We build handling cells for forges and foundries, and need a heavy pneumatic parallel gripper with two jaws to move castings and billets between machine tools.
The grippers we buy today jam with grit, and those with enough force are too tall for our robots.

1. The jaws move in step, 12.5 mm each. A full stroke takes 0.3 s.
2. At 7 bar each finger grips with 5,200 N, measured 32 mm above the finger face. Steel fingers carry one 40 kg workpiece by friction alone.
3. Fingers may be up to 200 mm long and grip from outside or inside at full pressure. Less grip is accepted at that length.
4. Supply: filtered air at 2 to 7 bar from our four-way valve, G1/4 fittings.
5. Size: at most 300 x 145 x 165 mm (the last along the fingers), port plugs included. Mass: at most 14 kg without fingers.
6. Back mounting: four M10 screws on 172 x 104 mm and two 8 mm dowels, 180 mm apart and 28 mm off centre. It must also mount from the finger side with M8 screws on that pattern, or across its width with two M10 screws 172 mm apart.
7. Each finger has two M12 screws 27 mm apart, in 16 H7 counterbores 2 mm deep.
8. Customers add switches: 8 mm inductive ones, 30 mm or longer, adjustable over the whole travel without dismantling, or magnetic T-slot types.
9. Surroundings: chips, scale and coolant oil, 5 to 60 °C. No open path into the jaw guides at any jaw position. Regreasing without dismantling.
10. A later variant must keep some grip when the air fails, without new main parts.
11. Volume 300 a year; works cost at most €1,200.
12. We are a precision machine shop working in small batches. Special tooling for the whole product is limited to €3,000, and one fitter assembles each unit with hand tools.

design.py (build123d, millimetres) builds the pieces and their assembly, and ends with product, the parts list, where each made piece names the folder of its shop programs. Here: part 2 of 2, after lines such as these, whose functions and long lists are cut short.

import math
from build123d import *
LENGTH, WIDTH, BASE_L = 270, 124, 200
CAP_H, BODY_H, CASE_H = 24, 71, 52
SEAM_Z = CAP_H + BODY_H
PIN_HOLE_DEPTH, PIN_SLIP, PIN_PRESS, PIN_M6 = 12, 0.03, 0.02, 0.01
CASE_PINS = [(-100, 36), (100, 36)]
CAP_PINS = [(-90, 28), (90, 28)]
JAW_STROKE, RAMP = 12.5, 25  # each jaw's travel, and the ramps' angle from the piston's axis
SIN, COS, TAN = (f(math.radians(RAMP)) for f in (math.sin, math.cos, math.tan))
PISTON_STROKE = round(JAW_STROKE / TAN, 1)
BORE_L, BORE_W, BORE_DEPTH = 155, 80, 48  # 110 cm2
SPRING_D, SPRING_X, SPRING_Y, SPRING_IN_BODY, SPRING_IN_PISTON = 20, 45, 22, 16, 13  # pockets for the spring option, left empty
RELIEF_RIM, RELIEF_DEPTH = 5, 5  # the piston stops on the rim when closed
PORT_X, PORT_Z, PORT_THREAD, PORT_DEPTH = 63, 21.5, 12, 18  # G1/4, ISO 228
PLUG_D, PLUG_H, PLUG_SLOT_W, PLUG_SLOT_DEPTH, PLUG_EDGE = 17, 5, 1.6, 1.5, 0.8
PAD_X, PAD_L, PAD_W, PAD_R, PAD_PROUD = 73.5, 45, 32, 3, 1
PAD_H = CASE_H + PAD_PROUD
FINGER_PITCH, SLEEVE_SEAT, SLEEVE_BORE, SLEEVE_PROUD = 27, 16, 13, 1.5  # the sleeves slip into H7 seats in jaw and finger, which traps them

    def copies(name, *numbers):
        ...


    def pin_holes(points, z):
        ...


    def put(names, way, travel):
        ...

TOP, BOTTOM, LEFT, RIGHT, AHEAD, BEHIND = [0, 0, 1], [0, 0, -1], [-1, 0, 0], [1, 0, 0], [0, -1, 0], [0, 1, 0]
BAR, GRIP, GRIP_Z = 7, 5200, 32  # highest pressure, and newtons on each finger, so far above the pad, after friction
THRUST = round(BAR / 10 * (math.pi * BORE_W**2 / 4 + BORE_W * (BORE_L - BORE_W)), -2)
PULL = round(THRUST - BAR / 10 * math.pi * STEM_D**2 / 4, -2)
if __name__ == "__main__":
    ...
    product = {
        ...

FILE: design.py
        # Supply: air at 2 to 7 bar from an outside four-way valve. The left port feeds the rod side and closes; the right port feeds the cap side and opens.
        # There are no motors, boards or cables: fingers and switches are accessories. The wedge doesn't lock itself, so the grip lasts as long as the air:
        # where the work must not drop, the user fits pilot check valves at the ports, or takes the spring option.
        # The cylinder is the body's own bore. Both ratings are steady forces at 7 bar, rated when closing and peak when opening
        "drives": [{"joint": "piston", "by": ["Body-1", "Piston-1"], "rated": PULL, "peak": THRUST, "speed": 90, "brake": False}],
        # At 7 bar one workpiece of 40 kg hangs between the fingers, less in step with the pressure; half of it is listed on each pad
        "tools": [{"on": name, "at": [end * PAD_X, 0, SEAM_Z + PAD_H], "payload_kg": 20} for name, end in (("Jaw-1", -1), ("Jaw-2", 1))],
        "order": [
            {"put": ["Body-1"]},
            put(["Stem seal-1"], TOP, 25),
            put(["Body set screw-1"], AHEAD, 15),
            put(["Wedge-1"], TOP, 60),  # greased; its seal keeps it raised
            # Each jaw slides down its hook until it lies on the body.
            {"group": "jaw A", "steps": [{"put": ["Jaw-1"]}, put(["Sensing nut-1"], BOTTOM, 15), put(["Nut screw-1"], BOTTOM, 35)]},  # 3 N m
            put(["@jaw A"], [SIN, 0, COS], 70),
            {"group": "jaw B", "steps": [{"put": ["Jaw-2"]}, put(["Sensing nut-2"], BOTTOM, 15), put(["Nut screw-2"], BOTTOM, 35)]},  # 3 N m
            put(["@jaw B"], [-SIN, 0, COS], 80),
            {"group": "case", "steps": [
                {"put": ["Guide case-1"]},
                put([*copies("Case pin", 1, 2), "Air way seal-3"], BOTTOM, 15),
                put(["Case set screw-1"], AHEAD, 10),
                put(copies("Case set screw", 2, 3, 4), BEHIND, 10)]},
            put(["@case"], TOP, 70),
            put(copies("Case screw", 1, 2, 3, 4, 5, 6), TOP, 80),  # 70 N m
            {"group": "piston", "steps": [
                {"put": ["Piston-1"]},
                put(["Piston pin-1", *copies("Magnet", 1, 2, 3, 4)], TOP, 15),
                put(["Piston seal-1"], TOP, 20)]},
            put(["@piston"], BOTTOM, 55),
            put(["Sealing washer-1", "Sealing washer lip-1"], BOTTOM, 40),
            put(["Piston screw-1"], BOTTOM, 70),  # 40 N m: a preload of twice the piston's pull, which the sealing washer still bears
            {"group": "cap", "steps": [
                {"put": ["Cap-1"]},
                put([*copies("Cap pin", 1, 2), "Cap seal-1", *copies("Air way seal", 1, 2)], TOP, 15),
                put(copies("Cap set screw", 1, 2, 3), BOTTOM, 12)]},
            put(["@cap"], BOTTOM, 30),
            put(copies("Cap screw", 1, 2, 3, 4), BOTTOM, 45),  # 40 N m
            put(["Target screw-1"], LEFT, 70),  # the tunnel leads it to its nut, and its locking stripe keeps the setting
            put(["Target screw-2"], RIGHT, 70),
            put(["Sensor holder-1"], LEFT, 45),
            put(copies("Holder screw", 1, 2), LEFT, 50),  # 1 N m when empty, 0.1 N m on a switch
            put(["Sensor holder-2"], RIGHT, 45),
            put(copies("Holder screw", 3, 4), RIGHT, 50),  # 1 N m when empty, 0.1 N m on a switch
            put(copies("Locating sleeve", 1, 2, 3, 4), TOP, 12),
            put(copies("Port plug", 1, 2), AHEAD, 15),  # for shipping: the user's fittings take their place
        ],
        "show": [
            {"move": {"piston": -PISTON_STROKE}, "seconds": 1.5},
            {"move": {"piston": 0}, "seconds": 1.5},
            {"move": {"piston": -PISTON_STROKE}, "seconds": 0.4},
            {"move": {"piston": -PISTON_STROKE}, "seconds": 1.2},
            {"move": {"piston": 0}, "seconds": 0.4},
            {"move": {"piston": 0}, "seconds": 1},
        ],
        "tolerances": {
            "Body": {"general": "ISO 2768-mK", "features": pin_holes(CASE_PINS, BODY_H - PIN_HOLE_DEPTH / 2) + pin_holes(CAP_PINS, PIN_HOLE_DEPTH / 2)},
            "Guide case": {"general": "ISO 2768-mK", "features": pin_holes(CASE_PINS, PIN_HOLE_DEPTH / 2)},
            "Cap": {"general": "ISO 2768-mK", "features": pin_holes(CAP_PINS, CAP_H - PIN_HOLE_DEPTH / 2)},
        },
        "spec": {
            "size": [LENGTH, WIDTH + PLUG_H, SEAM_Z + PAD_H + SLEEVE_PROUD],
            "grams": 12000,
            "mates": [["Body-1", "G1/4"], ["Body-1", "M10"], ["Jaw-1", "M12"], ["Jaw-2", "M12"]],
            "work": [{"drive": "piston", "by": "fluid", "out": name, "travel": JAW_STROKE, "newtons": GRIP, "rated": THRUST} for name in ("jaw A", "jaw B")],
            "loads": [{"in": "Body-1", "bar": BAR}, {"in": "Cap-1", "bar": BAR},
                      *[{"on": name, "newtons": GRIP, "way": [end, 0, 0], "at": [end * PAD_X, 0, SEAM_Z + PAD_H + GRIP_Z]} for name, end in (("Jaw-1", -1), ("Jaw-2", 1))]],
            "flows": [
                {"of": "air", "bar": BAR, "in": [-PORT_X, PORT_THREAD - WIDTH / 2, CAP_H + PORT_Z], "out": [-SPRING_X, -SPRING_Y, CAP_H + BORE_DEPTH + SPRING_IN_BODY / 2], "bore": 3},
                {"of": "air", "bar": BAR, "in": [PORT_X, PORT_THREAD - WIDTH / 2, CAP_H + PORT_Z], "out": [0, 0, CAP_H - RELIEF_DEPTH / 2], "bore": 3},
            ],
        },
    }
